**Background**

We sell servo drives and motors under our own brand to builders of small machine tools, packaging lines and retrofit kits. We need an AC servo motor with a built-in encoder for feed axes driven through a coupling or belt. It will be made for us under contract, 10,000 a year. It must replace motors of the same frame without changes to machine, drive or cables.

**Goals**

- 15 N·m continuous and 30 N·m peak, 1500 rpm, 2.3 kW, in air at 40 °C with no forced cooling.
- Shaft loads of 980 N radial at mid-key, 33 mm ahead of the mounting face, and 392 N axial.
- Bearing life of 20,000 h at half those loads and 1500 rpm.
- Absolute position, 17 bits a turn, with turns counted while the drive is off.
- Smooth slow feed: cogging no more than 2 % of rated torque.
- IP65 against coolant and oil mist, with plugs or caps fitted.
- Factory cost of 150 US dollars or less.

**Constraints**

- Mounting: 130 mm square flange, pilot Ø110 h7 × 5, four Ø9 holes on Ø145.
- Shaft: Ø22 h6, ending 57 mm from the mounting face, with a 6 × 6 × 40 key and an M6 end thread.
- Drive: 220 V three-phase, 9.5 A continuous, 19 A peak; 5 V and a backup battery for the encoder.
- Cables: YD28 plugs, four-pin for power and seven-pin for signals, entering from above.
- Body no longer than 270 mm behind the mounting face, no wider than the flange, and no higher than 125 mm above the shaft axis with caps on.
- Mass no more than 14 kg, so that one person can fit it.
- Metal parts round the mains wiring bonded to the earth pin.
- No holding brake is needed.

## Design

## What the loads ask for

The power is 15 N·m × 157 rad/s = 2.36 kW. Continuous torque is a heat problem; peak torque is a matter of current and grip. The drive's 9.5 A and 19 A mean that I need at least 1.58 N·m per ampere.

The bearings sit at x = 14.5 and 175 mm behind the mounting face, a span of 160.5. With 980 N acting 47.5 mm ahead of the front one, it carries 980 × 208 / 160.5 = 1270 N and the rear one 290 N.

## Fitting the torque into 270 mm

| Choice | Taken | Set aside, and why |
|---|---|---|
| Winding | 12 tooth coils, 8 poles | Distributed coils span a 37 mm pole pitch and overhang the core by about 33 mm, not 11. The 241 mm body would grow to about 285. |
| Housing | Extruded aluminium | Die-cast: 1° of draft over 165 mm leaves 2.9 mm a side to bore away. Iron for housing and shields would add about 3.3 kg and pass 14 kg. |
| Encoder | Magnet and angle sensor | An optical disc costs more and must stay free of grease and condensate. |
| Rotor sheets | Cut from the stator sheet's bore | A strip of their own would use about 4 kg more steel a motor, against the cost aim. |

The stator is Ø122 outside, Ø78 inside and 108 long. At rated torque the shear in the gap is 15 / (2π × 0.039² × 0.108) = 14.5 kPa, a moderate load for a motor cooled by still air.

## Torque, current and heat

Each coil has 32 turns of two 0.85 mm strands, and four coils in series make a phase. With an estimated 0.87 T in the gap, the constant is 128 × 0.866 × 0.87 × 0.077 × 0.108 × 3/√2 = 1.7 N·m/A.

| | Needed | Given |
|---|---|---|
| Continuous | 15 N·m | 8.8 A of the drive's 9.5 A |
| Peak | 30 N·m | 1.7 × 19 = 32 N·m |
| Back-EMF at 1500 rpm | below 220 V | 1.7 × 157 / √3 = 154 V warm, about 171 V cold |

A phase holds 34.4 m of wire, 0.76 Ω hot, so the winding loses 3 × 8.8² × 0.76 = 177 W. It leaves through the core and the housing's grooved faces.

Slot liners are 0.5 mm PPSU channel cut to length. Thinner folded film would run a few kelvin cooler, but needs a folding step for each of twelve liners.

## Holding a steel core in a hot aluminium tube

The core is 0.14 to 0.29 mm larger than its bore. Heating the housing to 180 °C opens it by 0.46 mm, so the core drops in. With the housing at 110 °C and the core at 112 °C, unequal growth takes 0.122 mm and leaves at least 0.018. On a 3 mm wall that presses with about 0.5 MPa, and with friction of 0.12 it holds about 150 N·m, five times the peak. 
The loosest core lets go once the housing passes about 120 °C, and could then turn and tear off the live phase leads. Two M3 set screws through the housing's top therefore reach into one of the notches by which the winder indexes the core. The peak torque puts 30 / (2 × 0.06) = 250 N on each, which presses on the 4 mm wall with about 125 MPa at worst; 6063-T6 yields at about 140 at 150 °C. One screw alone would press with 250 MPa, so their sharing must be worked out, or screws added. The notch leaves 0.6 mm a side for clocking the hot housing. Thread locker seals the screws, and the rating label covers them.

## Rotor, shaft and bearings

Sixteen magnets, 5 mm thick at the crown, sit in two rows. Cogging repeats every 360 / 24 = 15°, so the rows are staggered by 7.5° to oppose each other. A tab on each rotor sheet stands half the stagger off a pole; turning over the rear half of the stack sets the angle without a second sheet. A 0.25 mm glass band leaves 0.75 mm of running gap.

The Ø22 shaft end must pass through the front bearing, so its bore is 25. I take a 6205, because a lighter 6005 has only about half the life. It locates the shaft between a circlip and shoulder inside and a shoulder and screwed plate outside. The rear 6204 floats against a wave washer of about 110 N, so the aluminium can outgrow the shaft.

At half load, with the rotor's weight and the washer's push added, the 6205 sees 0.56 × 657 + 1.8 × 306 = 920 N. Its 14 kN rating gives (14 / 0.92)³ = 3500 million turns, or 39,000 h.

Ahead of that bearing, bending is worst at the Ø23.9 circlip groove: 980 N × 40 mm gives 29 MPa, and 30 N·m adds 11 MPa of shear. A notch factor of 3 makes that 3 × √(29² + 3 × 11²) = 104 MPa, against about 250 for C45 in fatigue.

## Sealing, earthing and the encoder's chamber

The lip seal runs on Ø24, so the Ø25 bearing passes over its track without touching. O-rings seal both shields, and 1 mm gaskets, squeezed to 0.8, seal pedestal, cover and sockets. A gasket would insulate the pedestal, so bare lands 0.8 high stand through it and toothed washers bite under the screws.

The encoder magnet sits on the shaft's tail, 2.5 mm from the board. The board's carrier also closes that chamber off from the rotor's, but for 0.5 mm round the shaft.

## Pieces and processes at 10,000 a year

| Pieces | Material | Process | What it asks of the shape |
|---|---|---|---|
| Housing | 6063-T6 | Extruded, bored, tapped, painted | One section throughout |
| Shields, cover, pedestal, carrier | A380 | Die-cast, machined; all but the carrier painted | Draft, cored pockets, 0.5–1 mm stock |
| Stator and rotor sheets | M400-50A, 0.5 mm | One progressive die, bonded | Rotor blank inside Ø78 |
| End insulators, connection ring | PA6-GF30 V0 | Injection moulded | Thin, even walls |
| Liners; wedges | PPSU; PBT-GF30 V0 | Sawn from profile | Constant section |
| Shaft | C45 | Turned, milled, track hardened, seats ground | Steps fall from one collar |
| Balance rings; encoder hub | 304; 6061-T6 | Turned, drilled | Round |
| Bearing retainer | DC01 | Stamped, zinc plated | Flat |
| Dust caps, pedestal gasket | NBR | Moulded | A parting line; two slides for the cap |
| Cover gasket; labels | NBR; PET | Die-cut | Flat |
| Encoder board | FR4 | Etched, placed, soldered | Round, Ø54 |

Bearings, magnets, banding tape, seals, O-rings, circlip, wave washer, key, sockets, plug, header, earth lug and washer, screws and winding wire are bought.

## Wiring with no slack near the rotor

Three 1.5 mm² leads drop from the power socket through a grommet to the first three coils. Nine jumpers and two star links lie on a moulded ring, whose guard reaches 2 mm over the rear bearing's hub and keeps wire off the rotor. The earth lead ends under its own screw on the housing. Six thin wires loop from the signal socket to a keyed plug, with slack for lifting the cover.

## Assembly and service

1. Stack and bond the stator, insulate, wind, wedge, connect and varnish it.
2. Shrink on the housing with its screw holes over the core's top notch; fit core screws, pedestal, earth lug and power socket, and solder the leads from the open rear.
3. Build the rotor, press it into the front shield's bearing and fit the circlip. Guide it in between centres.
4. Fit the rear shield with washer and O-ring, then hub, magnet, carrier and board.
5. Plug in the harness, store the encoder's offset, close the cover; fit seal, key and labels last.

Four screws open the encoder. The seal comes out from the front. A new front bearing means drawing the rotor.

## Check against the brief

| Target | Verdict |
|---|---|
| 15 N·m continuous at 40 °C | To be tested: the winding is estimated at 132 °C, the lasting limit of its nylon and PBT parts, which must change to PPS or the like |
| 30 N·m peak, 1500 rpm, 2.3 kW | 1500 rpm to be worked out with the winding's resistive and inductive drop added to the back-EMF; 2.3 kW to be tested with the continuous torque, and peak torque because only 2 N·m are in hand for saturation and the rows' stagger |
| Drive's current | 8.8 A continuous isn't shown: it has 7 % in hand on an estimated field, which must also cover the 3 % lost to the rows' stagger. A field calculation must settle it, or the core grow longer; 17.6 A peak to be tested with the peak torque |
| 980 N and 392 N | Met: 104 of about 250 MPa in the shaft, and 1290 N radial with 502 N axial on the 6205's static 7.8 kN |
| 20,000 h at half load | 39,000 h of fatigue life met by calculation; the grease's life in a hot motor must be worked out from the bearing maker's chart, and a hotter grade named if it falls short |
| 17 bits, turns counted | To be tested: the board's angle sensor is yet to be chosen, and must keep its accuracy at an estimated 103 °C; the plug and header, rated to 85 °C, must change |
| Cogging of 2 % | To be tested |
| IP65 | To be tested, once FKM replaces the NBR seals, which last to about 100 °C, not the housing's 110 |
| Mounting, shaft, plugs | Met: flange 130, pilot Ø110 h7 × 5, four Ø9 on Ø145; shaft Ø22 h6 × 57, key 6 × 6 × 40, M6; YD28, 4 and 7 pins. Pin order and encoder protocol are open: the buyer must give the drive's |
| 270 long, 125 above axis, flange width | Met: 241, 112 and 130 mm |
| 14 kg | Met: 12.6 kg |
| Earth bonding | To be tested: toothed washers bond pedestal and power socket, but the shields rely on their screws and clamped faces, which must be masked from paint |
| 150 dollars | Not costed, and due before release; shared sheet die, extruded housing and sawn liners serve it |

There is no temperature sensor, which stays open: the buyer must confirm that the drive limits lasting overload, or the winding needs a thermal switch.

Trade-offs I accept:

- At full radial load with a full outward pull, the front bearing lasts only about 8,500 h.
- The encoder cover, which holds no mains wiring, is earthed only through its screws.

design.py (build123d, millimetres) builds the pieces and their assembly, and ends with product, the parts list, where each made piece names the folder of its shop programs. Part 1 of 2:

FILE: design.py
"""AC servo motor with absolute encoder: 130 mm frame, 15 N m at 1500 rpm, 2.3 kW, 220 V.

Pieces that stand round the shaft have their z along it, toward the encoder, and their y up.
In the product, x runs from the mounting face toward the encoder.
"""

from math import cos, radians, sin, sqrt, tan

from build123d import *


# Frame
FRAME = 130
HALF = FRAME / 2
FLANGE_T, HOUSING_L, REAR_T, COVER_L = 14, 165, 12, 49.2
REAR_X = FLANGE_T + HOUSING_L
BACK_X = REAR_X + REAR_T
FACE_HALF, RECESS = 42, 48.5
SCREW_ANGLE, SHIELD_SCREW_R, COVER_SCREW_R = 59, 68, 43
CLEARANCE = {3: 3.4, 4: 4.5, 6: 6.6}
PITCH = {3: 0.5, 4: 0.7, 6: 1}
HEAD_BORE, HEAD_DEPTH = 11, 6.3
LEAD_IN = 0.5
STOCK, EDGE_BREAK = 0.5, 0.3
DRAFT, CORE_DRAFT = 1, 2
LENGTH_BAND, SHOULDER_BAND = 0.1, 0.05  # each way, on the housing's length and the shaft's shoulders, which set the bearings' preload and the sensor's gap

# Flat gaskets are squeezed by a fifth; they are drawn at their free thickness, half the squeeze into each face
GASKET_T, GASKET_GAP = 1, 0.8
GASKET_SINK = (GASKET_T - GASKET_GAP) / 2

# Housing
TUBE_R = 64
GROOVE_W, GROOVE_PITCH, GROOVE_DEEP, GROOVE_SHALLOW = 2.5, 4.65, 4.5, 1.3  # depths
GROOVES = [first + way * GROOVE_PITCH * k for first, way in ((3, 1), (-5, -1)) for k in range(8)]
TOP_FLAT_HALF = 20
FLUTES, FLUTE_W, FLUTE_DEPTH = (53, 57, 61), 2, 0.8
EXTRUDED_BORE, FRONT_REGISTER = 120, 121
SHIELD_THREAD, SHIELD_DRILL = 16.5, 20
LEAD_HOLE_X, LEAD_HOLE, GROMMET_L = 163.5, 14, 5
EARTH_X, EARTH_Y = 150, 2.5

# Both shields: spigot, turned to a close slip fit in the housing, with O-ring groove
SPIGOT_L, SPIGOT_INNER_R, SPIGOT_PLAY = 7.5, 57.5, 0.04
CORD, RING_GROOVE_AT, RING_GROOVE_W, RING_GROOVE_DEPTH = 1.5, 4, 2, 1.2

# Front shield: flange of the 130 servo frame, pilot 110 h7, four holes 9 on PCD 145
FLANGE_CORNER, MOUNT_PCD, MOUNT_HOLE = 9, 145, 9
FLANGE_SEAT_R, FLANGE_BOSS_R, FLANGE_POCKET_DEPTH = 62, 7.5, 6.5
PILOT_D, PILOT_H, PILOT_INNER_R = 110, 5, 50.5
FRONT_WEB, SEAL_BOSS_R, FRONT_HUB_R, RIB_W, WEB_STEP_R, WEB_STEP = (0, 4), 25, 30, 3.5, 33, 1
SEAL_TRACK, SEAL_D, SEAL_W, SEAL_X, SEAL_STOP_D = 24, 40, 7, -4.5, 36  # DIN 3760; the bearing passes clear over the track
FRONT_BEARING, FRONT_BEARING_X, FRONT_RELIEF_D = (25, 52, 15), 7, 46  # 6205
RETAINER_X = FRONT_BEARING_X + FRONT_BEARING[2]
RETAINER_D, RETAINER_T, RETAINER_SCREW_R, RETAINER_NIP = 77, 2, 32.5, 0.2
M4_THREAD, M4_DRILL, M4_BOSS_R = 9.5, 12, 4

# Rear shield
REAR_WALL, REAR_HUB_R, REAR_HUB_L, CARRIER_PILOT = 4, 28, 12, 30
REAR_BEARING, REAR_BEARING_X, WAVE_GAP = (20, 47, 14), 168, 2.5  # 6204
COVER_PILOT_R, COVER_PILOT_H = 35.2, 2.5
COVER_BOSS_Z, POCKET_LAND, RIM_POCKET_DEPTH = -3, 1, 5
M3_THREAD, M3_DRILL = 7, 9

# Encoder cover
COVER_X = BACK_X + GASKET_GAP
CUP_R, CUP_WALL, CUP_DRAFT, CUP_EDGE = 38, 2.5, 1.4, 2
DISH_R, DISH_DEPTH = 32.3, 0.6
FOOT_HALF, FOOT_FACE_HALF, FOOT_RECESS, FOOT_T = 41, 27, 31, 8
COVER_FINS, COVER_FIN_W, COVER_FIN_TIP, COVER_FIN_L, FIN_DRAFT = (14, -14, -19.7, -25.3), 2.6, 40.6, 41.5, 0.6
PAD_W, FIN_BLEND = 18, 0.6
BOSS_HALF, BOSS_TOP, SCALLOP_R = 20.5, 53, 4.4
BOSS_ROOF, LEDGE_HALF, LEDGE_T, BOSS_THREAD, BOSS_DRILL = 4, 12.2, 9, 6, 7.2

# Sockets (YD28), pedestal and dust caps
POWER_X, SIGNAL_X = 157, 213
SOCKET_W, SOCKET_T, SOCKET_HOLES, SOCKET_H, SOCKET_NECK = 38, 3, 30, 22, 31
SOCKET_THREAD, SOCKET_BODY, SOCKET_HOLE, SOCKET_MOUTH, CUPS_Z = 33, 24, 25, 26.4, -10
POWER_PIN_PITCH, SIGNAL_PIN_R = 9, 7
PEDESTAL_W, PEDESTAL_H = 40.4, 22
PEDESTAL_POCKET, PEDESTAL_FLOOR, PEDESTAL_WINDOW, PEDESTAL_SCREWS = 34, 3.5, (28, 15), (9, 24)
# Bare lands round the pedestal's screws stand through both gaskets, so that the earth path is clamped metal to metal
FOOT_LAND, SEAT_LAND, LAND_PLAY, CORNER_BOSS_R = 6, 5, 0.2, 4.2
PEDESTAL_Z = FRAME + GASKET_GAP
POWER_SEAT, SIGNAL_SEAT = PEDESTAL_Z + PEDESTAL_H, HALF + BOSS_TOP
CAP_D, CAP_RIM_D, CAP_TOP_T, CAP_SKIRT, CAP_TWIST = 36, 39.5, 1.7, 15, 14
CAP_GRIP = 0.3
TAB_W, TAB_REACH, STRAP_W, STRAP_T, STRAP_REACH, RIM_BLEND = 10, 25.5, 8.5, 1, 25, 2.5

# Labels
LABEL_X, LABEL_L, LABEL_W, LABEL_T = 80, 31, 39, 0.2

# Stator: 12 teeth
SHEET, SHEETS, STACK_X = 0.5, 216, 38
STACK_L = SHEET * SHEETS
STATOR_D, STATOR_BORE = 122, 78
SHRINK_FIT, STATOR_BAND = 0.14, (0, 0.11)  # the sheet is drawn at its smallest, which is still tight in the hot housing
TEETH, TOOTH_W, SLOT_FROM, SLOT_TO, SLOT_MOUTH, SLOT_CORNER = 12, 11, 40.5, 53.5, 3.2, 0.5
TOOTH_ANGLE, FIRST_TOOTH = 360 / TEETH, 60
NOTCH_W, NOTCH_R = 4.2, 58.8  # the winder indexes the core by its notches
CORE_SCREW_L, CORE_SCREWS = 6, (LABEL_X - 10, LABEL_X + 10)  # through the housing into the top notch, under the rating label; they stop a core that heat has loosened
LINER_T, LINER_CORNER = 0.5, 0.75
LINER_LIP, LINER_CUFF = 3.6, 2.5  # the lips end short of the slot's mouth
WEDGE_FOOT_T, WEDGE_LAP, WEDGE_BLADE_T, WEDGE_PLAY, WEDGE_OUT = 0.8, 2.4, 1, 0.3, 10
INSULATOR_R, INSULATOR_T, GATE_FLAT, SADDLE_H, SADDLE_CORNER, CHEEK_H = 60.2, 1.5, 59.2, 4.5, 2, 11

# Coil of 32 turns, two strands in hand: the strands in each nested layer, from the tooth outward.
# Neighbours leave a lane of 3.3 for the winder's needle, which is 2 wide
WIRE, WIRE_PITCH, SLEEVE, LEAD_D = 0.85, 0.93, 2.2, 2.2
LAYERS, LAYER_STEP = (12, 11, 12, 11, 10, 6, 2), WIRE_PITCH * sqrt(3) / 2
FIRST_TURN_R = SLOT_TO - LINER_T - WIRE_PITCH / 2
FIRST_LAYER = TOOTH_W / 2 + LINER_T + WIRE_PITCH / 2
COIL_FROM = SLOT_TO - LINER_T - LAYERS[0] * WIRE_PITCH
TAILS, TAIL_H = [(52.3, -6.7), (52.3, 10.8)], 22

# Connection ring, on the rear insulator's cheeks
CONNECTION_X = STACK_X + STACK_L + CHEEK_H
CONNECTION_R, CONNECTION_T, SKIRT_H, GUARD_R, GUARD_H = 58.1, 1.8, 3, 29.3, 12
TAIL_HOLE, LEVEL_STEP, FORK_T, FORK_W, FORK_H = 2.8, 2.3, 1.4, 4, 6.5

# Rotor: 8 poles in two staggered rows
POLES, STAGGER, CORE_D, CORE_SEAT, CORE_FIT = 8, 7.5, 66, 36, 0.04
CORE_BAND = (-0.05, 0.02)  # of the sheet's bore, which is tight on the ground seat at either limit
MAGNET_T, MAGNET_EDGE, MAGNET_ANGLE, BAND_T = 5, 1.8, 43, 0.25
MAGNET_L = 53.6  # each row lies against its balance ring, which leaves 0.8 between the rows
POLE_RIB_W, POLE_RIB_H, CORE_GROOVE_W, CORE_GROOVE_DEPTH, CORE_TAB_W, CORE_TAB_H = 1, 0.8, 6, 1.7, 5.9, 1.5
BALANCE_D, BALANCE_T, BALANCE_HOLES, BALANCE_HOLE, BALANCE_HOLE_R = 70, 4, 12, 5, 29
BALANCE_BORE = CORE_SEAT - 0.02  # H6; stainless grows more than the shaft, and this stays tight to 200 C

# Shaft: end 22 h6 with key DIN 6885 A 6 x 6 x 40 and M6; groove for DIN 471 25 x 1.2
SHAFT_D, SHAFT_OUT, END_THREAD, END_DRILL, END_CENTRE, TAIL_CENTRE = 22, 57, 18, 22, 7, 4.5
KEY_W, KEY_L, KEY_X, KEYWAY_W, KEYWAY_DEPTH = 6, 40, -33, 5.97, 3.5  # 6 P9
CLIP_D, CLIP_T, CLIP_GROOVE = 23.9, 1.2, 1.3
FRONT_SHOULDER_D, COLLAR_D, COLLAR_L, REAR_SHOULDER_D, NECK_D, TAIL_D, TAIL_L, TAIL_PLAY = 31, 40, 4, 26, 18, 10, 8, 0.02

# Encoder
CARRIER_D, CARRIER_T, CARRIER_H, CARRIER_WALL_R, CARRIER_BORE, CARRIER_SPIGOT = 62, 3, 21, 20.5, 19, 3
CARRIER_SCREW_R, CARRIER_ANGLES = 27, (90, 215, 325)
POST_R, POST_D, POST_ANGLES = 22, 7, (25, 155, 270)
HUB_X = BACK_X + CARRIER_T
HUB_L, HUB_SCREW_Z, HUB_SCREW_L, HUB_SCREW_ANGLES = 15.5, 3.8, 4, (90, 0)
TAIL_FLAT_R, TAIL_FLAT_L, KEY_GAP_W = 4.5, 6.5, 5
SENSOR_MAGNET_D, SENSOR_MAGNET_T = 10, 2.5
BOARD_D, BOARD_T, HEADER_Y = 54, 1.6, 17
BOARD_X = BACK_X + CARRIER_H

UP = (Align.CENTER, Align.CENTER, Align.MIN)
DOWN = (Align.CENTER, Align.CENTER, Align.MAX)


def polar(r, angle):
    return r * cos(radians(angle)), r * sin(radians(angle))


def slope(angle):
    return tan(radians(angle))


def four(r, angle):
    return [polar(r, angle + 90 * k) for k in range(4)]


def grid(dx, dy):
    return [(i * dx / 2, j * dy / 2) for i, j in ((1, 1), (-1, 1), (-1, -1), (1, -1))]


SHIELD_SCREWS, COVER_SCREWS = four(SHIELD_SCREW_R, SCREW_ANGLE), four(COVER_SCREW_R, SCREW_ANGLE)
MOUNT_HOLES, RETAINER_SCREWS = four(MOUNT_PCD / 2, 45), four(RETAINER_SCREW_R, 45)
CARRIER_SCREWS, BOARD_SCREWS = [polar(CARRIER_SCREW_R, a) for a in CARRIER_ANGLES], [polar(POST_R, a) for a in POST_ANGLES]
SOCKET_SCREWS = grid(SOCKET_HOLES, SOCKET_HOLES)


def half_section(points):
    """A sketch to revolve about z, through (r, z) or (r, z, corner radius)."""
    with BuildSketch(Plane.XZ) as section:
        Polygon(*[p[:2] for p in points], align=None)
        for r, z, radius in (p for p in points if len(p) == 3):
            fillet(section.vertices().sort_by_distance((r, z, 0))[0], radius)
    return section.sketch


def recessed_square(half, face_half, recess, corner):
    """A square whose corners are set back to clear the mounting bolts."""
    side = [Vector(half, -face_half), Vector(half, face_half), Vector(recess, face_half), Vector(face_half, recess)]
    with BuildSketch() as outline:
        Polygon(*[p.rotate(Axis.Z, 90 * k) for k in range(4) for p in side], align=None)
        fillet(outline.vertices(), corner)
    return outline.sketch


def tapped_hole(d, thread, drill):
    """A blind tapped hole that runs from z = 0 downward, with the drill's point."""
    r = (d - PITCH[d]) / 2
    with BuildPart() as hole:
        revolve(half_section([(0, 0), (0, -drill - r * slope(20)), (r, -drill), (r, -thread), (d / 2, -thread), (d / 2, 0)]), Axis.Z)
    return hole.part


def at_level(points, z, flipped=False):
    return [Location((x, y, z), (180 * flipped, 0, 0)) for x, y in points]


def edges_at(builder, z):
    """The edges that lie wholly in the plane at z."""
    return ShapeList(e for e in builder.edges() if all(abs((e @ t).Z - z) < 1e-4 for t in (0, 0.3, 0.6)))


def rim_in(builder, plane):
    """The outline of the largest face that lies in the plane."""
    faces = builder.faces().filter_by(plane).filter_by(lambda f: plane.contains(f.center(), 1e-4))
    return faces.sort_by(SortBy.AREA)[-1].outer_wire().edges()


def spigot_line(d, face, way):
    """A shield's spigot from its root on the face to its tip, with the O-ring groove."""
    r, root, groove_end = d / 2, d / 2 - RING_GROOVE_DEPTH, RING_GROOVE_AT + RING_GROOVE_W
    line = [(r, 0), (r, RING_GROOVE_AT), (root, RING_GROOVE_AT), (root, groove_end), (r, groove_end), (r, SPIGOT_L - LEAD_IN), (r - LEAD_IN, SPIGOT_L)]
    return [(radius, face + way * z) for radius, z in line]


# ---------------------------------------------------------------- frame


def groove(width, depth):
    """A groove into a face at y = 0, with a round root and round lips."""
    half = [(width / 2, -depth), (width / 2, 0), (width / 2 + 0.6, 0), (width / 2 + 0.6, 1)]
    with BuildSketch() as cut:
        Polygon(*half, *[(-x, y) for x, y in half[::-1]], align=None)
        fillet(cut.vertices().sort_by_distance((0, 0, 0)).filter_by(lambda v: abs(v.Y) < 0.01)[:2], 0.35)
        fillet(cut.vertices().group_by(Axis.Y)[0], 0.4 if depth < 2 else 1)
    return cut.face()


def housing_outline():
    """The finned outside of the extrusion. The pattern repeats each quarter turn; the top keeps a flat."""
    cuts = [Pos(way * FACE_HALF, y) * Rot(0, 0, -90 * way) * groove(FLUTE_W, FLUTE_DEPTH) for y in FLUTES for way in (1, -1)]
    for s in GROOVES:
        over_screw = abs(s - SHIELD_SCREWS[0][0]) < GROOVE_PITCH
        cuts.append(Pos(s, HALF) * groove(GROOVE_W, GROOVE_SHALLOW if over_screw else min(HALF - sqrt(TUBE_R**2 - s**2), GROOVE_DEEP)))
    with BuildSketch() as outline:
        add(recessed_square(HALF, FACE_HALF, RECESS, 1))
        add([Rot(0, 0, 90 * side) * cut for side in range(4) for cut in cuts if side or abs(cut.center().X) > TOP_FLAT_HALF], mode=Mode.SUBTRACT)
    return outline.sketch


def housing_bore_line():
    """From the rear end to the front: the stator's seat, its shoulder and the front register."""
    seat, register, shoulder = STATOR_D / 2, FRONT_REGISTER / 2, STACK_X - FLANGE_T
    return [(seat + LEAD_IN, HOUSING_L), (seat, HOUSING_L - 1.6), (seat, shoulder), (register, shoulder), (register, 1.6), (register + LEAD_IN, 0)]


def make_housing():
    with BuildPart() as housing:
        extrude(housing_outline(), HOUSING_L)
        revolve(half_section([(0, 0), (0, HOUSING_L), *housing_bore_line()]), Axis.Z, mode=Mode.SUBTRACT)
        with Locations(at_level(SHIELD_SCREWS, HOUSING_L) + at_level(SHIELD_SCREWS, 0, True)):
            add(tapped_hole(6, SHIELD_THREAD, SHIELD_DRILL), mode=Mode.SUBTRACT)
        # Way for the leads, threads for the pedestal, for the core's screws and for the earth screw
        with BuildSketch(Plane.ZX.offset(HALF)):
            with Locations((LEAD_HOLE_X - FLANGE_T, 0)):
                Circle(LEAD_HOLE / 2)
            with Locations((POWER_X - FLANGE_T, 0)), Locations(grid(*PEDESTAL_SCREWS)):
                Circle(3 / 2)
            with Locations([(x - FLANGE_T, 0) for x in CORE_SCREWS]):
                Circle(3 / 2)
            with Locations((EARTH_X - FLANGE_T, EARTH_Y)):
                Circle(4 / 2)
        extrude(amount=-10, mode=Mode.SUBTRACT)
    return housing.part


def corner_cores(pockets, depth):
    """The cores that enter a shield from its face at z = 0. They repeat each quarter turn."""
    with BuildPart() as cores:
        for pocket in pockets.faces().filter_by(lambda f: min(f.center().X, f.center().Y) > 0):
            with BuildPart(mode=Mode.PRIVATE) as core:
                extrude(Pos(0, 0, -STOCK) * pocket, depth + STOCK)
                draft(core.faces().filter_by(Plane.XY, reverse=True), Plane.XY.offset(-STOCK), CORE_DRAFT)
            with PolarLocations(0, 4):
                add(core.part)
    return cores.part


def flange_pockets():
    """What is cored out of the flange, on the side that the machine covers. Two ribs tie each bolt's boss to the rim"""
    with BuildSketch() as pockets:
        RectangleRounded(FRAME - 2 * RIB_W, FRAME - 2 * RIB_W, FLANGE_CORNER - RIB_W)
        Circle(FLANGE_SEAT_R, mode=Mode.SUBTRACT)
        with Locations(MOUNT_HOLES + SHIELD_SCREWS):
            Circle(FLANGE_BOSS_R, mode=Mode.SUBTRACT)
        with PolarLocations(MOUNT_PCD / 2, 4, 45), PolarLocations(FLANGE_BOSS_R, 2, -45, 180):
            Rectangle(FLANGE_BOSS_R, RIB_W, mode=Mode.SUBTRACT)
        fillet(pockets.vertices(), 1.2)
    return pockets.sketch


def front_shield_casting():
    """As it leaves the die, which parts at the flange's back."""
    back, nose = FLANGE_T + STOCK, -PILOT_H - STOCK
    spigot, hub, seal_floor = back + SPIGOT_L, RETAINER_X - RETAINER_NIP + STOCK, SEAL_X + SEAL_W - STOCK
    outer, inner = FRONT_WEB
    pilot, register = PILOT_D / 2 + STOCK, FRONT_REGISTER / 2 + STOCK
    seat, seal, stop = FRONT_BEARING[1] / 2 - STOCK, SEAL_D / 2 - STOCK, SEAL_STOP_D / 2 - STOCK
    with BuildPart() as casting:
        with BuildSketch(Plane.XY.offset(back)):
            RectangleRounded(FRAME, FRAME, FLANGE_CORNER)
        extrude(amount=-back - STOCK, taper=DRAFT)
        Cylinder(SPIGOT_INNER_R + 1, 4 * back, mode=Mode.SUBTRACT)
        # Pilot, web, seal boss, bearing hub and spigot
        revolve(half_section([
            (SPIGOT_INNER_R + 2, -STOCK), (pilot + 0.2, -STOCK), (pilot, nose), (PILOT_INNER_R + 0.3, nose), (PILOT_INNER_R, outer, 1.5),
            (WEB_STEP_R + WEB_STEP, outer, 1.5), (WEB_STEP_R, outer - WEB_STEP, 1.5), (SEAL_BOSS_R + 0.3, outer - WEB_STEP, 0.8),
            (SEAL_BOSS_R, nose), (seal + 0.2, nose), (seal - 0.2, seal_floor), (stop - 0.2, seal_floor),
            (stop, FRONT_BEARING_X - 1), (seat - 3.2, FRONT_BEARING_X - 1), (seat - 3, FRONT_BEARING_X + STOCK), (seat - 0.3, FRONT_BEARING_X + STOCK), (seat + 0.2, hub),
            (FRONT_HUB_R, hub), (FRONT_HUB_R + 0.4, inner, 1.5), (SPIGOT_INNER_R - 0.7, inner, 2), (SPIGOT_INNER_R, spigot), (register, spigot), (register + 0.3, back)]), Axis.Z)
        # Eight ribs on each side, and the retainer's bosses
        with BuildSketch(Plane.XY.offset(outer)):
            with PolarLocations((SEAL_BOSS_R + PILOT_INNER_R) / 2, 8):
                Rectangle(PILOT_INNER_R - SEAL_BOSS_R + 3, RIB_W)
        extrude(amount=-3.5, taper=8)
        with BuildSketch(Plane.XY.offset(inner)):
            with PolarLocations((FRONT_HUB_R + SPIGOT_INNER_R) / 2, 8):
                Rectangle(SPIGOT_INNER_R - FRONT_HUB_R + 3, RIB_W)
        extrude(amount=FLANGE_T - inner, taper=CORE_DRAFT)
        with Locations(at_level(RETAINER_SCREWS, inner)):
            Cone(M4_BOSS_R + 0.4, M4_BOSS_R, hub - inner, align=UP)
        # The corners' pockets and holes are cored
        add(corner_cores(flange_pockets(), FLANGE_POCKET_DEPTH), mode=Mode.SUBTRACT)
        with Locations(at_level(MOUNT_HOLES, -STOCK)):
            Cone(MOUNT_HOLE / 2 - 0.1, MOUNT_HOLE / 2 - 0.6, back + STOCK, align=UP, mode=Mode.SUBTRACT)
        with Locations(at_level(SHIELD_SCREWS, -STOCK)):
            Cone(HEAD_BORE / 2 - 0.3, HEAD_BORE / 2 - 0.7, HEAD_DEPTH, align=UP, mode=Mode.SUBTRACT)
            Cone(CLEARANCE[6] / 2 - 0.1, CLEARANCE[6] / 2 - 0.7, back + STOCK, align=UP, mode=Mode.SUBTRACT)
    return casting.part


def front_bearing_line():
    """From the hub's end inward: bearing seat, relief for the inner ring, and the bore behind the seal."""
    seat, hub, relief = FRONT_BEARING[1] / 2, RETAINER_X - RETAINER_NIP, FRONT_BEARING_X - 1.5
    return [(seat + LEAD_IN, hub), (seat, hub - LEAD_IN), (seat, FRONT_BEARING_X), (FRONT_RELIEF_D / 2, FRONT_BEARING_X),
            (FRONT_RELIEF_D / 2, relief), (SEAL_STOP_D / 2, relief), (SEAL_STOP_D / 2, SEAL_X + SEAL_W)]


def seal_bore_line():
    return [(SEAL_D / 2 + LEAD_IN, -PILOT_H), (SEAL_D / 2, -PILOT_H + 1), (SEAL_D / 2, SEAL_X + SEAL_W)]


def pilot_line():
    return [(PILOT_D / 2 - LEAD_IN, -PILOT_H), (PILOT_D / 2, LEAD_IN - PILOT_H), (PILOT_D / 2, 0)]


def make_front_shield():
    hub, between = RETAINER_X - RETAINER_NIP, SPIGOT_INNER_R - 5
    with BuildPart() as shield:
        add(front_shield_casting())
        revolve(half_section([
            *pilot_line(), (FRAME, 0), (FRAME, FLANGE_T), *spigot_line(FRONT_REGISTER - SPIGOT_PLAY, FLANGE_T, 1),
            (between, FLANGE_T + SPIGOT_L), (between, hub), *front_bearing_line(), *seal_bore_line()[::-1]]), Axis.Z, mode=Mode.INTERSECT)
        chamfer(rim_in(shield, Plane.XY) + rim_in(shield, Plane.XY.offset(FLANGE_T)), EDGE_BREAK)
        with Locations(at_level(MOUNT_HOLES, 0, True) + at_level(MOUNT_HOLES, FLANGE_T)):
            CounterSinkHole(MOUNT_HOLE / 2, MOUNT_HOLE / 2 + EDGE_BREAK, counter_sink_angle=90)
        with Locations(at_level(SHIELD_SCREWS, 0, True)):
            CounterBoreHole(CLEARANCE[6] / 2, HEAD_BORE / 2, HEAD_DEPTH)
            Cone(HEAD_BORE / 2 - EDGE_BREAK, HEAD_BORE / 2 + EDGE_BREAK, 2 * EDGE_BREAK, align=DOWN, mode=Mode.SUBTRACT)
        with Locations(at_level(RETAINER_SCREWS, hub)):
            add(tapped_hole(4, M4_THREAD, M4_DRILL), mode=Mode.SUBTRACT)
    return shield.part


def rim_pockets():
    """What is cored out of the rear shield's rim. The pockets stay inside the roots of the housing's grooves, so that its end shuts them"""
    with BuildSketch() as pockets:
        with PolarLocations(0, 2, angular_range=180):
            Rectangle(2 * (HALF - GROOVE_DEEP - POCKET_LAND), 2 * (FACE_HALF - FLUTE_DEPTH - POCKET_LAND))
        Circle(STATOR_D / 2 + 0.8, mode=Mode.SUBTRACT)
        with Locations(SHIELD_SCREWS):
            Circle(HEAD_BORE / 2 + 1.5, mode=Mode.SUBTRACT)
        add(pockets.faces().filter_by(lambda f: f.area < 15), mode=Mode.SUBTRACT)
        fillet(pockets.vertices(), 0.8)
    return pockets.sketch


def rear_shield_casting():
    """As it leaves the die, which parts at the face toward the housing."""
    floor, hub, spigot = REAR_T - REAR_WALL, -REAR_HUB_L - STOCK, -SPIGOT_L - STOCK
    seat, pilot = REAR_BEARING[1] / 2 - STOCK, CARRIER_PILOT / 2 - STOCK
    pocket = REAR_BEARING_X + REAR_BEARING[2] + WAVE_GAP - REAR_X - STOCK
    with BuildPart() as casting:
        extrude(Pos(0, 0, -STOCK) * recessed_square(HALF, FACE_HALF, RECESS, 1.5), REAR_T + STOCK, taper=DRAFT)
        fillet(edges_at(casting, REAR_T), 0.8)
        Cylinder(SPIGOT_INNER_R + 2, 4 * REAR_T, mode=Mode.SUBTRACT)
        # Spigot, wall, bearing hub, the encoder's pad and the cover's pilot
        revolve(half_section([
            (SPIGOT_INNER_R + 3, REAR_T), (STATOR_D / 2 + 0.7, -STOCK), (STATOR_D / 2 + 0.4, spigot), (SPIGOT_INNER_R + 0.6, spigot), (SPIGOT_INNER_R + 0.2, floor, 2),
            (REAR_HUB_R + 0.7, floor, 2), (REAR_HUB_R, hub), (seat + 0.2, hub), (seat - 0.4, pocket), (pilot + 0.2, pocket), (pilot - 0.2, REAR_T + STOCK),
            (CARRIER_D / 2, REAR_T + STOCK), (CARRIER_D / 2 + 0.3, REAR_T - STOCK), (COVER_PILOT_R - 2.6, REAR_T - STOCK), (COVER_PILOT_R - 2.2, REAR_T + COVER_PILOT_H),
            (COVER_PILOT_R - 0.2, REAR_T + COVER_PILOT_H, 0.8), (COVER_PILOT_R, REAR_T)]), Axis.Z)
        # Ribs, and bosses for the screws of cover and encoder
        with BuildSketch(Plane.XY.offset(floor)):
            with PolarLocations((REAR_HUB_R + SPIGOT_INNER_R + 1) / 2, 8, SCREW_ANGLE):
                Rectangle(SPIGOT_INNER_R - REAR_HUB_R + 3, RIB_W)
        extrude(amount=-6, taper=2 * CORE_DRAFT)
        with Locations(at_level(COVER_SCREWS, COVER_BOSS_Z)):
            Cone(M4_BOSS_R, M4_BOSS_R + 0.5, floor - COVER_BOSS_Z, align=UP)
        with Locations(CARRIER_SCREWS):
            Cone(3.2, 3.6, floor, align=UP)
        with Locations(at_level(SHIELD_SCREWS, REAR_T)):
            Cone(HEAD_BORE / 2 - 0.7, HEAD_BORE / 2 - 0.3, HEAD_DEPTH - STOCK, align=DOWN, mode=Mode.SUBTRACT)
            Cone(CLEARANCE[6] / 2 - 0.7, CLEARANCE[6] / 2 - 0.1, REAR_T + STOCK, align=DOWN, mode=Mode.SUBTRACT)
        add(corner_cores(rim_pockets(), RIM_POCKET_DEPTH), mode=Mode.SUBTRACT)
    return casting.part


def rear_bearing_line():
    """From the hub's end inward: the floating bearing's seat, and the encoder carrier's pilot bore."""
    seat, pocket = REAR_BEARING[1] / 2 + 0.01, REAR_BEARING_X + REAR_BEARING[2] + WAVE_GAP - REAR_X
    return [(seat + LEAD_IN, -REAR_HUB_L), (seat, LEAD_IN - REAR_HUB_L), (seat, pocket), (CARRIER_PILOT / 2, pocket), (CARRIER_PILOT / 2, REAR_T)]


def make_rear_shield():
    between, pad = REAR_HUB_R + 5, CARRIER_D / 2 + 1
    with BuildPart() as shield:
        add(rear_shield_casting())
        revolve(half_section([
            (FRAME, 0), *spigot_line(STATOR_D - SPIGOT_PLAY, 0, -1), (between, -SPIGOT_L), (between, -REAR_HUB_L), *rear_bearing_line(),
            (pad, REAR_T), (pad, 2 * REAR_T), (FRAME, 2 * REAR_T)]), Axis.Z, mode=Mode.INTERSECT)
        with Locations(at_level(SHIELD_SCREWS, REAR_T)):
            CounterBoreHole(CLEARANCE[6] / 2, HEAD_BORE / 2, HEAD_DEPTH)
            Cone(HEAD_BORE / 2 - EDGE_BREAK, HEAD_BORE / 2 + EDGE_BREAK, 2 * EDGE_BREAK, align=DOWN, mode=Mode.SUBTRACT)
        with Locations(at_level(COVER_SCREWS, REAR_T)):
            add(tapped_hole(4, M4_THREAD, M4_DRILL), mode=Mode.SUBTRACT)
        with Locations(at_level(CARRIER_SCREWS, REAR_T)):
            add(tapped_hole(3, M3_THREAD, M3_DRILL), mode=Mode.SUBTRACT)
    return shield.part


def cover_room():
    """The inside of the cup and of its boss, where two ledges keep the socket's threads blind"""
    with BuildPart() as room:
        with BuildSketch(Plane.XY.offset(-STOCK)):
            Circle(CUP_R - CUP_WALL)
        extrude(amount=STOCK + COVER_L - DISH_DEPTH - CUP_WALL, taper=CUP_DRAFT)
        fillet(room.edges().group_by(Axis.Z)[-1], 1.5)
        with BuildPart() as niche:
            with BuildSketch(Plane.XY.offset(-STOCK)):
                Rectangle(2 * (BOSS_HALF - 2.2), BOSS_TOP - LEDGE_T, align=(Align.CENTER, Align.MIN))
                Rectangle(2 * LEDGE_HALF, BOSS_TOP - BOSS_ROOF, align=(Align.CENTER, Align.MIN))
            extrude(amount=STOCK + COVER_FIN_L - 2.2, taper=CUP_DRAFT)
            fillet(niche.edges().filter_by(lambda e: e.center().Z > 0), 0.8)
            with Locations(at_level(COVER_SCREWS[:1], -STOCK)):
                Cone(SCALLOP_R + 1.8, SCALLOP_R + 2.9, COVER_FIN_L, align=UP, mode=Mode.SUBTRACT)
    return room.part


def cover_outside():
    """Cup, boss, fins and foot as one solid, with stock on the foot and on the boss."""
    base = Plane.XY.offset(-STOCK)
    with BuildPart() as outside:
        with BuildSketch(base):
            Rectangle(2 * BOSS_HALF, BOSS_TOP + 1, align=(Align.CENTER, Align.MIN))
        extrude(amount=STOCK + COVER_FIN_L, taper=0.8)
        fillet(edges_at(outside, COVER_FIN_L).filter_by(Axis.Y), 1.2)
        with BuildSketch(base):
            with Locations(Rot(0, 0, -90)):
                Circle(CUP_R)
        extrude(amount=STOCK + COVER_L, taper=CUP_DRAFT)
        fillet([e for e in outside.edges(Select.NEW).sort_by(Axis.X) if e.center().Z > 0 and e.center().Y > 0], 1.2)
        fillet(edges_at(outside, COVER_L), CUP_EDGE)
        with Locations((0, 0, COVER_L)):
            Cone(DISH_R - DISH_DEPTH, DISH_R, DISH_DEPTH, align=DOWN, mode=Mode.SUBTRACT)
        # A scallop along the boss lets the driver reach the screw beside it
        with Locations(at_level(COVER_SCREWS[:1], FOOT_T)):
            Cone(SCALLOP_R, SCALLOP_R + 0.7, COVER_L - FOOT_T, align=UP, mode=Mode.SUBTRACT)
        # A pad and four fins a side; on top the boss leaves room for one fin
        for side in range(4):
            for s, width in [(0, PAD_W), *[(s, COVER_FIN_W) for s in COVER_FINS]]:
                if side or abs(s) > BOSS_HALF:
                    with BuildPart() as fin:
                        with BuildSketch(base), Locations(Rot(0, 0, 90 * side) * Pos(s, COVER_FIN_TIP)):
                            Rectangle(width, COVER_FIN_TIP - sqrt(CUP_R**2 - s**2) + 4, align=(Align.CENTER, Align.MAX))
                        extrude(amount=STOCK + COVER_FIN_L, taper=FIN_DRAFT)
                        fillet(fin.edges().filter_by(lambda e: e.center().Z > 0), 0.5)
                    fillet(outside.edges(Select.NEW).filter_by(lambda e: e.center().Z > 0), FIN_BLEND)
        with BuildPart() as foot:
            extrude(base * recessed_square(FOOT_HALF, FOOT_FACE_HALF, FOOT_RECESS, 1), STOCK + FOOT_T, taper=DRAFT)
            fillet(edges_at(foot, FOOT_T), 0.3)
    return outside.part


def cover_slide():
    """The core of the socket's hole"""
    with BuildPart() as core:
        with BuildSketch(Plane.ZX.offset(BOSS_TOP + 2)), Locations((SIGNAL_X - COVER_X, 0)):
            Circle(SOCKET_HOLE / 2 + 0.3)
        extrude(amount=-BOSS_ROOF - 4, taper=CORE_DRAFT)
    return core.part


def make_encoder_cover():
    seat = Plane.ZX.offset(BOSS_TOP)
    with BuildPart() as cover:
        add(cover_outside())
        add([cover_room(), cover_slide()], mode=Mode.SUBTRACT)
        split(bisect_by=Plane.XY)
        split(bisect_by=seat, keep=Keep.BOTTOM)
        chamfer(rim_in(cover, Plane.XY) + rim_in(cover, seat).filter_by(lambda e: e.center().Z > EDGE_BREAK), EDGE_BREAK)
        with Locations(at_level(COVER_SCREWS, 0, True)):
            CounterSinkHole(CLEARANCE[4] / 2, CLEARANCE[4] / 2 + EDGE_BREAK, FOOT_T, counter_sink_angle=90)
        with Locations(seat), Locations((SIGNAL_X - COVER_X, 0)):
            Cone(SOCKET_MOUTH / 2 - 1, SOCKET_MOUTH / 2, 1, align=DOWN, mode=Mode.SUBTRACT)
            with Locations(SOCKET_SCREWS):
                add(tapped_hole(3, BOSS_THREAD, BOSS_DRILL), mode=Mode.SUBTRACT)
    return cover.part


def pedestal_pocket():
    """The pedestal's inside, with a boss in each corner and a window in the floor"""
    boss = PEDESTAL_POCKET - SOCKET_HOLES + 2 * CORNER_BOSS_R
    with BuildPart() as pocket:
        with BuildSketch(Plane.XY.offset(PEDESTAL_H)) as mouth:
            Rectangle(PEDESTAL_POCKET, PEDESTAL_POCKET)
            with Locations(grid(PEDESTAL_POCKET, PEDESTAL_POCKET)):
                RectangleRounded(boss, boss, CORNER_BOSS_R, mode=Mode.SUBTRACT)
            fillet([v for v in mouth.vertices() if max(abs(v.X), abs(v.Y)) > PEDESTAL_POCKET / 2 - 0.1], 1.8)
        extrude(amount=PEDESTAL_FLOOR - PEDESTAL_H, taper=1.5)
        fillet(edges_at(pocket, PEDESTAL_FLOOR), 0.8)
        with BuildSketch(Plane.XY.offset(PEDESTAL_FLOOR)):
            RectangleRounded(*PEDESTAL_WINDOW, 4)
        extrude(amount=-PEDESTAL_FLOOR, taper=2 * CORE_DRAFT)
    return pocket.part


def pedestal_casting():
    with BuildPart() as casting:
        with BuildSketch():
            RectangleRounded(PEDESTAL_W, PEDESTAL_W, 2.2)
        extrude(amount=PEDESTAL_H, taper=DRAFT)
        fillet(edges_at(casting, PEDESTAL_H), 0.5)
        add(pedestal_pocket(), mode=Mode.SUBTRACT)
        with Locations(grid(*PEDESTAL_SCREWS)):
            Cone(FOOT_LAND / 2 - 0.1, FOOT_LAND / 2, GASKET_GAP + STOCK, align=DOWN)
        with Locations(at_level(SOCKET_SCREWS, PEDESTAL_H)):
            Cone(SEAT_LAND / 2, SEAT_LAND / 2 - 0.1, GASKET_GAP + STOCK, align=UP)
    return casting.part


def make_power_pedestal():
    """Its lands and its inside are left unpainted."""
    with BuildPart() as pedestal:
        add(pedestal_casting())
        split(bisect_by=Plane.XY.offset(-GASKET_GAP))
        split(bisect_by=Plane.XY.offset(PEDESTAL_H + GASKET_GAP), keep=Keep.BOTTOM)
        with Locations(at_level(SOCKET_SCREWS, PEDESTAL_H + GASKET_GAP)):
            add(tapped_hole(3, M3_THREAD + 1, M3_DRILL + 1), mode=Mode.SUBTRACT)
        with Locations(grid(*PEDESTAL_SCREWS)):
            Hole(CLEARANCE[3] / 2)
    return pedestal.part


def make_pedestal_gasket():
    """Its collar lines the housing's hole as the leads' grommet"""
    way = Pos(LEAD_HOLE_X - POWER_X, 0)
    with BuildPart() as gasket:
        with BuildSketch():
            RectangleRounded(PEDESTAL_W, PEDESTAL_W, 2.2)
            with Locations(grid(*PEDESTAL_SCREWS)):
                Circle((FOOT_LAND + LAND_PLAY) / 2, mode=Mode.SUBTRACT)
            with Locations((EARTH_X - POWER_X, EARTH_Y)):
                Circle(LUG_BEND_AT + 1, mode=Mode.SUBTRACT)
        extrude(amount=GASKET_T)
        with BuildSketch(), Locations(way):
            Circle(LEAD_HOLE / 2)
        extrude(amount=-GROMMET_L, taper=DRAFT)
        with BuildSketch(Plane.XY.offset(GASKET_T)), Locations(way):
            Circle(LEAD_HOLE / 2 - GASKET_T)
        extrude(amount=-GROMMET_L - GASKET_T, taper=DRAFT, mode=Mode.SUBTRACT)
    return gasket.part


def cover_footprint():
    with BuildSketch() as footprint:
        add(recessed_square(FOOT_HALF, FOOT_FACE_HALF, FOOT_RECESS, 1))
        Rectangle(2 * BOSS_HALF, BOSS_TOP, align=(Align.CENTER, Align.MIN))
    return footprint.sketch


def make_cover_gasket():
    with BuildPart() as gasket:
        with BuildSketch() as outline:
            add(cover_footprint())
            fillet(outline.vertices().group_by(Axis.Y)[-1], 1)
            Circle(CUP_R - CUP_WALL, mode=Mode.SUBTRACT)
            with Locations(COVER_SCREWS):
                Circle(2.1, mode=Mode.SUBTRACT)
        extrude(amount=GASKET_T)
    return gasket.part


def rim_tongue(place, reach):
    """A round-ended tongue that runs along y of its place, and blends into the cap's rim."""
    r = CAP_RIM_D / 2 - 0.6
    with BuildSketch() as tongue:
        Circle(r)
        with Locations(place * Pos(0, reach)):
            RectangleRounded(TAB_W, reach, 4, align=(Align.CENTER, Align.MAX))
        fillet([v for v in tongue.vertices() if abs(Vector(v).length - r) < 0.01 and abs(v.Y) > 1], RIM_BLEND)
        Circle(r - 1, mode=Mode.SUBTRACT)
    return tongue.sketch


def make_dust_cap():
    """Cap, pull tab, strap and the socket's gasket in one moulding. z = 0 is the gasket's underside."""
    under = GASKET_T + SOCKET_H
    top, skew = under + CAP_TOP_T, CAP_RIM_D / 2 * sin(radians(CAP_TWIST))
    with BuildPart() as strap_outline:
        with BuildSketch(Plane.XZ):
            Polygon((-STRAP_W / 2, 0), (STRAP_W / 2, 0), (skew + TAB_W / 2, top - 4), (skew - TAB_W / 2, top - 4), align=None)
        extrude(amount=2 * STRAP_REACH)
        extrude(Plane.XY.offset(top - 4) * rim_tongue(Pos(skew, 0) * Rot(0, 0, 180), 2 * STRAP_REACH), 5)
    with BuildPart() as cap:
        with BuildSketch(Plane.YZ):
            with Locations((-STRAP_REACH, 0)):
                RectangleRounded(2 * STRAP_REACH, top, 7, align=Align.MIN)
            offset(amount=-STRAP_T, mode=Mode.SUBTRACT)
            split(bisect_by=Plane.YZ.offset(-SOCKET_THREAD / 2 - 0.2), keep=Keep.BOTTOM)
        extrude(amount=CAP_D / 2, both=True)
        add(strap_outline.part, mode=Mode.INTERSECT)
        with BuildSketch():
            RectangleRounded(SOCKET_W, SOCKET_W, 3)
            Circle(SOCKET_THREAD / 2, mode=Mode.SUBTRACT)
            with Locations(SOCKET_SCREWS):
                Circle((SEAT_LAND + LAND_PLAY) / 2, mode=Mode.SUBTRACT)
        extrude(amount=GASKET_T)
        grip = SOCKET_THREAD / 2 - CAP_GRIP
        revolve(half_section([
            (0, under), (grip, under), (grip, under - CAP_SKIRT + 1), (grip + LEAD_IN, under - CAP_SKIRT), (CAP_D / 2, under - CAP_SKIRT), (CAP_D / 2, under),
            (CAP_RIM_D / 2, under), (CAP_RIM_D / 2, top, 0.5), (16.5, top), (16.2, top - 0.3), (13.6, top - 0.3), (13.3, top), (0, top)]), Axis.Z)
        extrude(Plane.XY.offset(under) * rim_tongue(Rot(0, 0, CAP_TWIST), TAB_REACH), CAP_TOP_T)
    return cap.part


def make_rating_label():
    with BuildPart() as label:
        with BuildSketch():
            RectangleRounded(LABEL_L, LABEL_W, 2)
        extrude(amount=LABEL_T)
    return label.part


def make_warning_label():
    with BuildPart() as label:
        with BuildSketch() as outline:
            Polygon((-17, -11.5), (17, -11.5), (8, 4), (-8, 4), align=None)
            fillet(outline.vertices().group_by(Axis.Y)[0], 1)
            with Locations((0, 3.5)):
                Circle(8.5)
        extrude(amount=LABEL_T)
    return label.part


# ---------------------------------------------------------------- stator


def slot_line(inset=0.0, lip=LINER_LIP):
    """The wall of the slot that lies about +x, from one tooth's tip round to the other's."""
    side, near, far = TOOTH_W / 2 + inset, SLOT_FROM + inset, SLOT_TO - inset
    lower = [Vector(p).rotate(Axis.Z, -TOOTH_ANGLE / 2) for p in ((near, TOOTH_W / 2 + lip), (near, side), (far, side))]
    return [*lower, Vector(far / cos(radians(TOOTH_ANGLE / 2)), 0), *[Vector(p.X, -p.Y) for p in lower[::-1]]]


def slot_face():
    """One slot, with its mouth toward the axis."""
    with BuildSketch() as slot:
        Polygon(*slot_line(lip=SLOT_FROM * slope(TOOTH_ANGLE / 2) - TOOTH_W / 2)[:-1], align=None)
        fillet(slot.vertices().filter_by(lambda v: abs(v.Y) > 1), SLOT_CORNER)
        with Locations((SLOT_FROM, 0)):
            Rectangle(6, SLOT_MOUTH)
    return slot.face()


def stator_face(outer_r, inner_r):
    """A ring with twelve slots; a tooth lies on +x."""
    with BuildSketch() as face:
        Circle(outer_r)
        Circle(inner_r, mode=Mode.SUBTRACT)
        with PolarLocations(0, TEETH, TOOTH_ANGLE / 2):
            add(slot_face(), mode=Mode.SUBTRACT)
    return face.sketch


def make_stator_lamination():
    with BuildPart() as lamination:
        with BuildSketch():
            add(stator_face((STATOR_D + SHRINK_FIT) / 2, STATOR_BORE / 2))
            with PolarLocations(NOTCH_R, TEETH):
                Rectangle(5, NOTCH_W, align=(Align.MIN, Align.CENTER), mode=Mode.SUBTRACT)
        extrude(amount=SHEET)
    return lamination.part


def make_end_insulator():
    """Lies on the end of the core: for each tooth a hollow saddle between two cheeks. Three pegs enter the core's notches."""
    middle, span = (SLOT_FROM + SLOT_TO) / 2, SLOT_TO - SLOT_FROM
    with BuildPart() as bobbin:
        with Locations((middle, 0)):
            Box(span + 1.6, TOOTH_W, SADDLE_H, align=UP)
        fillet(edges_at(bobbin, SADDLE_H).filter_by(Axis.X), SADDLE_CORNER)
        with BuildSketch(Plane.XY.offset(INSULATOR_T)):
            with Locations((SLOT_FROM, 0)):
                Rectangle(1.3, 16, align=(Align.MAX, Align.CENTER))
                # Two ribs keep the turns off the wedges' seats
                with GridLocations(0, TOOTH_W - INSULATOR_T, 1, 2):
                    Rectangle(COIL_FROM - SLOT_FROM, 1.2, align=(Align.MIN, Align.CENTER))
            with Locations((SLOT_TO, 0)):
                Rectangle(1.6, 22, align=(Align.MIN, Align.CENTER))
        extrude(amount=CHEEK_H - INSULATOR_T, taper=DRAFT)
    with BuildPart() as insulator:
        extrude(stator_face(INSULATOR_R, STATOR_BORE / 2 + 0.1), INSULATOR_T)
        split(bisect_by=Plane.ZX.offset(-GATE_FLAT))
        with PolarLocations(0, TEETH):
            add(bobbin.part)
        with BuildSketch(), PolarLocations(middle, TEETH):
            Rectangle(span - 1, TOOTH_W - 2 * INSULATOR_T)
        extrude(amount=SADDLE_H - INSULATOR_T, taper=10, mode=Mode.SUBTRACT)
        with BuildSketch(), PolarLocations(NOTCH_R + 0.1, 3):
            Rectangle(1.2, NOTCH_W - 0.2, align=(Align.MIN, Align.CENTER))
        extrude(amount=-2.5, taper=3)
    return insulator.part


def liner_section():
    """A channel of one wall that lines the slot about +x, with a lip behind each tooth's tip."""
    with BuildSketch() as section:
        Polygon(*slot_line(), *slot_line(LINER_T)[::-1], align=None)
        for inset in (0, LINER_T):
            fillet([section.vertices().sort_by_distance(p)[0] for p in slot_line(inset)[1:-1]], LINER_CORNER - inset)
    return section.sketch


def make_slot_liner():
    with BuildPart() as liner:
        extrude(liner_section(), STACK_L + 2 * LINER_CUFF)
    return liner.part


def wedge_section():
    """A tee in the slot about +x: the foot laps both lips of the liner and shuts the mouth, and the blade parts the two phases."""
    seat, edge, half = SLOT_FROM + LINER_T, TOOTH_W / 2 + LINER_LIP - WEDGE_LAP, TOOTH_ANGLE / 2
    heel, toe = [Vector(x, edge).rotate(Axis.Z, -half) for x in (seat, seat + WEDGE_FOOT_T)]
    sole, root, back = [x / cos(radians(half)) for x in (seat, seat + WEDGE_FOOT_T, SLOT_TO - LINER_T)]
    with BuildSketch() as section:
        Polygon(heel, toe, (root, 0), (toe.X, -toe.Y), (heel.X, -heel.Y), (sole, 0), align=None)
        with Locations((sole + WEDGE_FOOT_T / 2, 0)):
            Rectangle(back - WEDGE_PLAY - sole - WEDGE_FOOT_T / 2, WEDGE_BLADE_T, align=(Align.MIN, Align.CENTER))
        fillet(section.vertices(), 0.3)
    return section.sketch


def make_slot_wedge():
    with BuildPart() as wedge:
        extrude(wedge_section(), STACK_L + 2 * WEDGE_OUT)
    return wedge.part


def make_stator_coil():
    """Wound round the tooth on +x, with the core from z = 0 to STACK_L; its sleeved start and finish stand out at the rear."""
    inside = FIRST_LAYER - WIRE / 2
    with BuildPart() as coil:
        with BuildSketch(Plane.YZ.offset(FIRST_TURN_R), mode=Mode.PRIVATE) as former, Locations((0, STACK_L / 2)):
            RectangleRounded(2 * inside, STACK_L + 2 * SADDLE_H, SADDLE_CORNER)
        # The varnished turns are one bundle, of which the uncovered strands are drawn one by one
        with BuildSketch(Plane.XY.offset(STACK_L / 2)) as bundle:
            for layer, (count, covered) in enumerate(zip(LAYERS, (*LAYERS[1:], 0))):
                first, y = FIRST_TURN_R - layer % 2 * WIRE_PITCH / 2, FIRST_LAYER + LAYER_STEP * layer
                with Locations((first + WIRE_PITCH / 2, inside)):
                    Rectangle(count * WIRE_PITCH, y - inside, align=(Align.MAX, Align.MIN))
                for strand in range(covered, count):
                    with Locations((first - WIRE_PITCH * strand, y)):
                        Circle(WIRE_PITCH / 2 - 0.08)
            fillet(bundle.vertices().sort_by_distance((SLOT_TO, inside, 0))[0], WIRE / 2)
        sweep(path=former.sketch.wire())
        with Locations(at_level(TAILS, STACK_L + TAIL_H)):
            Cylinder(SLEEVE / 2, TAIL_H - LINER_CUFF - 0.5, align=DOWN)
    return coil.part


def tail_at(k, end):
    """Where the start (0) or finish (-1) of the coil k teeth on from +x stands."""
    return Vector(TAILS[end]).rotate(Axis.Z, TOOTH_ANGLE * k)

def make_connection_ring():
    """The coils' tails stand through its floor, and a fork holds the middle of each jumper.
    Its guard reaches over the rear bearing's hub, and so shuts all wiring off from the rotor."""
    skirt, guard = CONNECTION_R - CONNECTION_T, GUARD_R + CONNECTION_T
    middle = (tail_at(0, -1) + tail_at(3, 0)) / 2
    with BuildPart() as holder:
        revolve(half_section([
            (GUARD_R, 0), (skirt, 0), (skirt + 0.1, LEAD_IN - SKIRT_H), (skirt + 0.1 + LEAD_IN, -SKIRT_H), (CONNECTION_R - 0.1, -SKIRT_H), (CONNECTION_R, CONNECTION_T),
            (guard, CONNECTION_T, 0.8), (guard - 0.2, GUARD_H), (GUARD_R + 0.2, GUARD_H)]), Axis.Z)
        with BuildSketch(Plane.XY.offset(CONNECTION_T)), PolarLocations(middle.length, TEETH, middle.get_angle(Vector(1, 0))):
            with GridLocations(SLEEVE + FORK_T, 0, 2, 1):
                RectangleRounded(FORK_T, FORK_W, 0.4)
        extrude(amount=FORK_H, taper=DRAFT)
        with BuildSketch(), PolarLocations(0, TEETH), Locations(TAILS):
            Circle(TAIL_HOLE / 2 + CONNECTION_T * slope(10))
        extrude(amount=CONNECTION_T, taper=10, mode=Mode.SUBTRACT)
    return holder.part


# ---------------------------------------------------------------- rotor


def shaft_steps():
    """(diameter, from, to), from the drive end to the encoder's seat; z is the product's x."""
    collar, seat_end, journal_end = STACK_X - BALANCE_T, STACK_X + STACK_L + BALANCE_T + 2, REAR_BEARING_X + REAR_BEARING[2]
    ends = [-SHAFT_OUT, -PILOT_H - 1, SEAL_X + SEAL_W + LEAD_IN, RETAINER_X, collar - COLLAR_L, collar, seat_end, REAR_BEARING_X, journal_end + 1, HUB_X, HUB_X + TAIL_L]
    sizes = [SHAFT_D, SEAL_TRACK, FRONT_BEARING[0] + 0.01, FRONT_SHOULDER_D, COLLAR_D, CORE_SEAT + CORE_FIT, REAR_SHOULDER_D, REAR_BEARING[0] + 0.01, NECK_D, TAIL_D - TAIL_PLAY]
    return list(zip(sizes, ends, ends[1:]))


def step_line(d, start, end, stock=0):
    """One step of the shaft, with its lead-in at the end that faces away from the collar."""
    r, nose, lead = d / 2 + stock, (d + stock) / 2 - LEAD_IN, 2 * LEAD_IN + stock
    return [(nose, start), (r, start + lead), (r, end)] if end < STACK_X else [(r, start), (r, end - lead), (nose, end)]


def make_shaft():
    tail = HUB_X + TAIL_L
    with BuildPart() as shaft:
        revolve(half_section([(0, -SHAFT_OUT), *[p for step in shaft_steps() for p in step_line(*step)], (0, tail)]), Axis.Z)
        with BuildSketch(Plane.XY.offset(FRONT_BEARING_X)):
            Circle(COLLAR_D / 2)
            Circle(CLIP_D / 2, mode=Mode.SUBTRACT)
        extrude(amount=-CLIP_GROOVE, mode=Mode.SUBTRACT)
        with BuildSketch(Plane.ZX.offset(SHAFT_D / 2)), Locations((KEY_X, 0)):
            SlotOverall(KEY_L, KEYWAY_W)
        extrude(amount=-KEYWAY_DEPTH, mode=Mode.SUBTRACT)
        # A groove for the tabs of the core's sheets, open to the rear, and a flat that clocks the encoder's hub
        with BuildSketch(Plane.ZX.offset(CORE_SEAT / 2 - CORE_GROOVE_DEPTH)):
            SlotCenterPoint(((STACK_X + REAR_BEARING_X) / 2, 0), (STACK_X, 0), CORE_GROOVE_W)
        extrude(amount=2 * CORE_GROOVE_DEPTH, mode=Mode.SUBTRACT)
        with Locations((0, TAIL_FLAT_R, tail)):
            Box(TAIL_D, 1, TAIL_FLAT_L, align=(Align.CENTER, Align.MIN, Align.MAX), mode=Mode.SUBTRACT)
        # Centre holes of 60 degrees; the drive end's is tapped
        with Locations(Location((0, 0, -SHAFT_OUT), (180, 0, 0))):
            add(tapped_hole(6, END_THREAD, END_DRILL), mode=Mode.SUBTRACT)
            Cone(0, END_CENTRE / 2, END_CENTRE / 2 / slope(30), align=DOWN, mode=Mode.SUBTRACT)
        with Locations((0, 0, tail)):
            Cone(0, TAIL_CENTRE / 2, TAIL_CENTRE / 2 / slope(30), align=DOWN, mode=Mode.SUBTRACT)
    return shaft.part


def ring(bore, outside, width):
    with BuildPart() as tube:
        with BuildSketch():
            Circle(outside / 2)
            Circle(bore / 2, mode=Mode.SUBTRACT)
        extrude(amount=width)
    return tube.part


def magnet_angle(k):
    return 360 / POLES * k + STAGGER * (k // POLES - 0.5)


def make_rotor_lamination():
    """Ribs locate the magnets. The tab stands half the stagger off a pole, so that the rear half of the stack, turned over, staggers its row."""
    with BuildPart() as lamination:
        with BuildSketch():
            Circle(CORE_D / 2)
            Circle(CORE_SEAT / 2, mode=Mode.SUBTRACT)
            with PolarLocations(CORE_D / 2, POLES, magnet_angle(0.5)):
                RectangleRounded(2 * POLE_RIB_H, POLE_RIB_W, SHEET / 2)
            with Locations((0, CORE_SEAT / 2)):
                RectangleRounded(CORE_TAB_W, 2 * CORE_TAB_H, SHEET / 2)
        extrude(amount=SHEET)
    return lamination.part


def make_balance_ring():
    """Closes the core; its holes take the balancing putty."""
    with BuildPart() as disc:
        add(ring(BALANCE_BORE, BALANCE_D, BALANCE_T))
        chamfer(disc.edges().filter_by(GeomType.CIRCLE), LEAD_IN)
        with PolarLocations(BALANCE_HOLE_R, BALANCE_HOLES):
            Hole(BALANCE_HOLE / 2)
    return disc.part


def make_bearing_retainer():
    """Drawn flat on the bearing; its screws dish it by RETAINER_NIP until it seats on the bosses"""
    with BuildPart() as plate:
        add(ring(FRONT_RELIEF_D, RETAINER_D, RETAINER_T))
        with Locations(RETAINER_SCREWS):
            Hole(CLEARANCE[4] / 2)
    return plate.part


# ---------------------------------------------------------------- encoder


def hub_seat_line():
    """From the hub's foot inward: the bore that sits on the shaft."""
    return [(TAIL_D / 2 + LEAD_IN, 0), (TAIL_D / 2, LEAD_IN), (TAIL_D / 2, TAIL_L + 0.5), (0, TAIL_L + 0.5)]


def hub_pocket_line():
    """From the hub's end inward: the magnet's pocket, with room for the glue."""
    r, floor = SENSOR_MAGNET_D / 2 + 0.04, HUB_L - SENSOR_MAGNET_T
    return [(r + 0.3, HUB_L), (r, HUB_L - 0.3), (r, floor), (0, floor)]


def hub_screw_place(angle, r):
    """On a set screw's axis, with z pointing outward."""
    return Rot(0, 0, angle) * Location((r, 0, HUB_SCREW_Z), (0, 90, 0))


def make_encoder_hub():
    r = NECK_D / 2
    with BuildPart() as hub:
        revolve(half_section([*hub_seat_line(), *hub_pocket_line()[::-1], (r - 0.3, HUB_L), (r, HUB_L - 0.3), (r, 0.3), (r - 0.3, 0)]), Axis.Z)
        with Locations([hub_screw_place(angle, r) for angle in HUB_SCREW_ANGLES]):
            Hole(3 / 2, r - 3)
    return hub.part


def carrier_casting():
    """As it leaves the die, which parts at the underside of the base."""
    pilot, bore, wall, top = CARRIER_PILOT / 2 + STOCK, CARRIER_BORE / 2 - STOCK, CARRIER_WALL_R, CARRIER_H - 2
    with BuildPart() as casting:
        revolve(half_section([
            (bore - 0.2, -CARRIER_SPIGOT - STOCK), (pilot - 0.1, -CARRIER_SPIGOT - STOCK), (pilot + 0.1, -STOCK), (CARRIER_D / 2, -STOCK), (CARRIER_D / 2 - 0.2, CARRIER_T),
            (wall, CARRIER_T, 0.8), (wall - 0.4, top), (wall - 2.2, top), (wall - 2.9, CARRIER_T, 1), (bore + 0.2, CARRIER_T)]), Axis.Z)
        with Locations(at_level(BOARD_SCREWS, CARRIER_T)):
            Cone(POST_D / 2 + 0.2, POST_D / 2 - 0.2, CARRIER_H + STOCK - CARRIER_T, align=UP)
        # A gap in the wall lets a key reach the hub's screws with the board in place
        with BuildSketch(Plane.XY.offset(top)), Locations((wall, 0)):
            Rectangle(10, KEY_GAP_W)
        extrude(amount=CARRIER_T + HUB_SCREW_Z / 2 - top, taper=CORE_DRAFT, mode=Mode.SUBTRACT)
    return casting.part


def carrier_pilot_line():
    r = CARRIER_PILOT / 2 - 0.015
    return [(r - LEAD_IN, -CARRIER_SPIGOT), (r, LEAD_IN - CARRIER_SPIGOT), (r, 0)]


def make_encoder_carrier():
    with BuildPart() as carrier:
        add(carrier_casting())
        revolve(half_section([(CARRIER_BORE / 2, -CARRIER_SPIGOT), *carrier_pilot_line(), (CARRIER_D, 0), (CARRIER_D, CARRIER_H), (CARRIER_BORE / 2, CARRIER_H)]), Axis.Z, mode=Mode.INTERSECT)
        with Locations(CARRIER_SCREWS):
            Hole(CLEARANCE[3] / 2)
        with Locations(at_level(BOARD_SCREWS, CARRIER_H)):
            add(tapped_hole(3, M3_THREAD, M3_DRILL), mode=Mode.SUBTRACT)
    return carrier.part


def make_encoder_board():
    """The angle sensor sits in the middle of the underside, facing the magnet."""
    with BuildPart() as board:
        Cylinder(BOARD_D / 2, BOARD_T, align=UP)
        with Locations(BOARD_SCREWS):
            Hole(3.2 / 2)
    return board.part


# ---------------------------------------------------------------- bought parts


def make_rotor_magnet():
    r, edge, half = CORE_D / 2 + 0.03, CORE_D / 2 + MAGNET_EDGE, MAGNET_ANGLE / 2
    with BuildPart() as magnet:
        with BuildSketch():
            with BuildLine():
                ThreePointArc(polar(r, -half), (r, 0), polar(r, half))
                Line(polar(r, half), polar(edge, half))
                ThreePointArc(polar(edge, half), (CORE_D / 2 + MAGNET_T, 0), polar(edge, -half))
                Line(polar(edge, -half), polar(r, -half))
            make_face()
        extrude(amount=MAGNET_L)
    return magnet.part
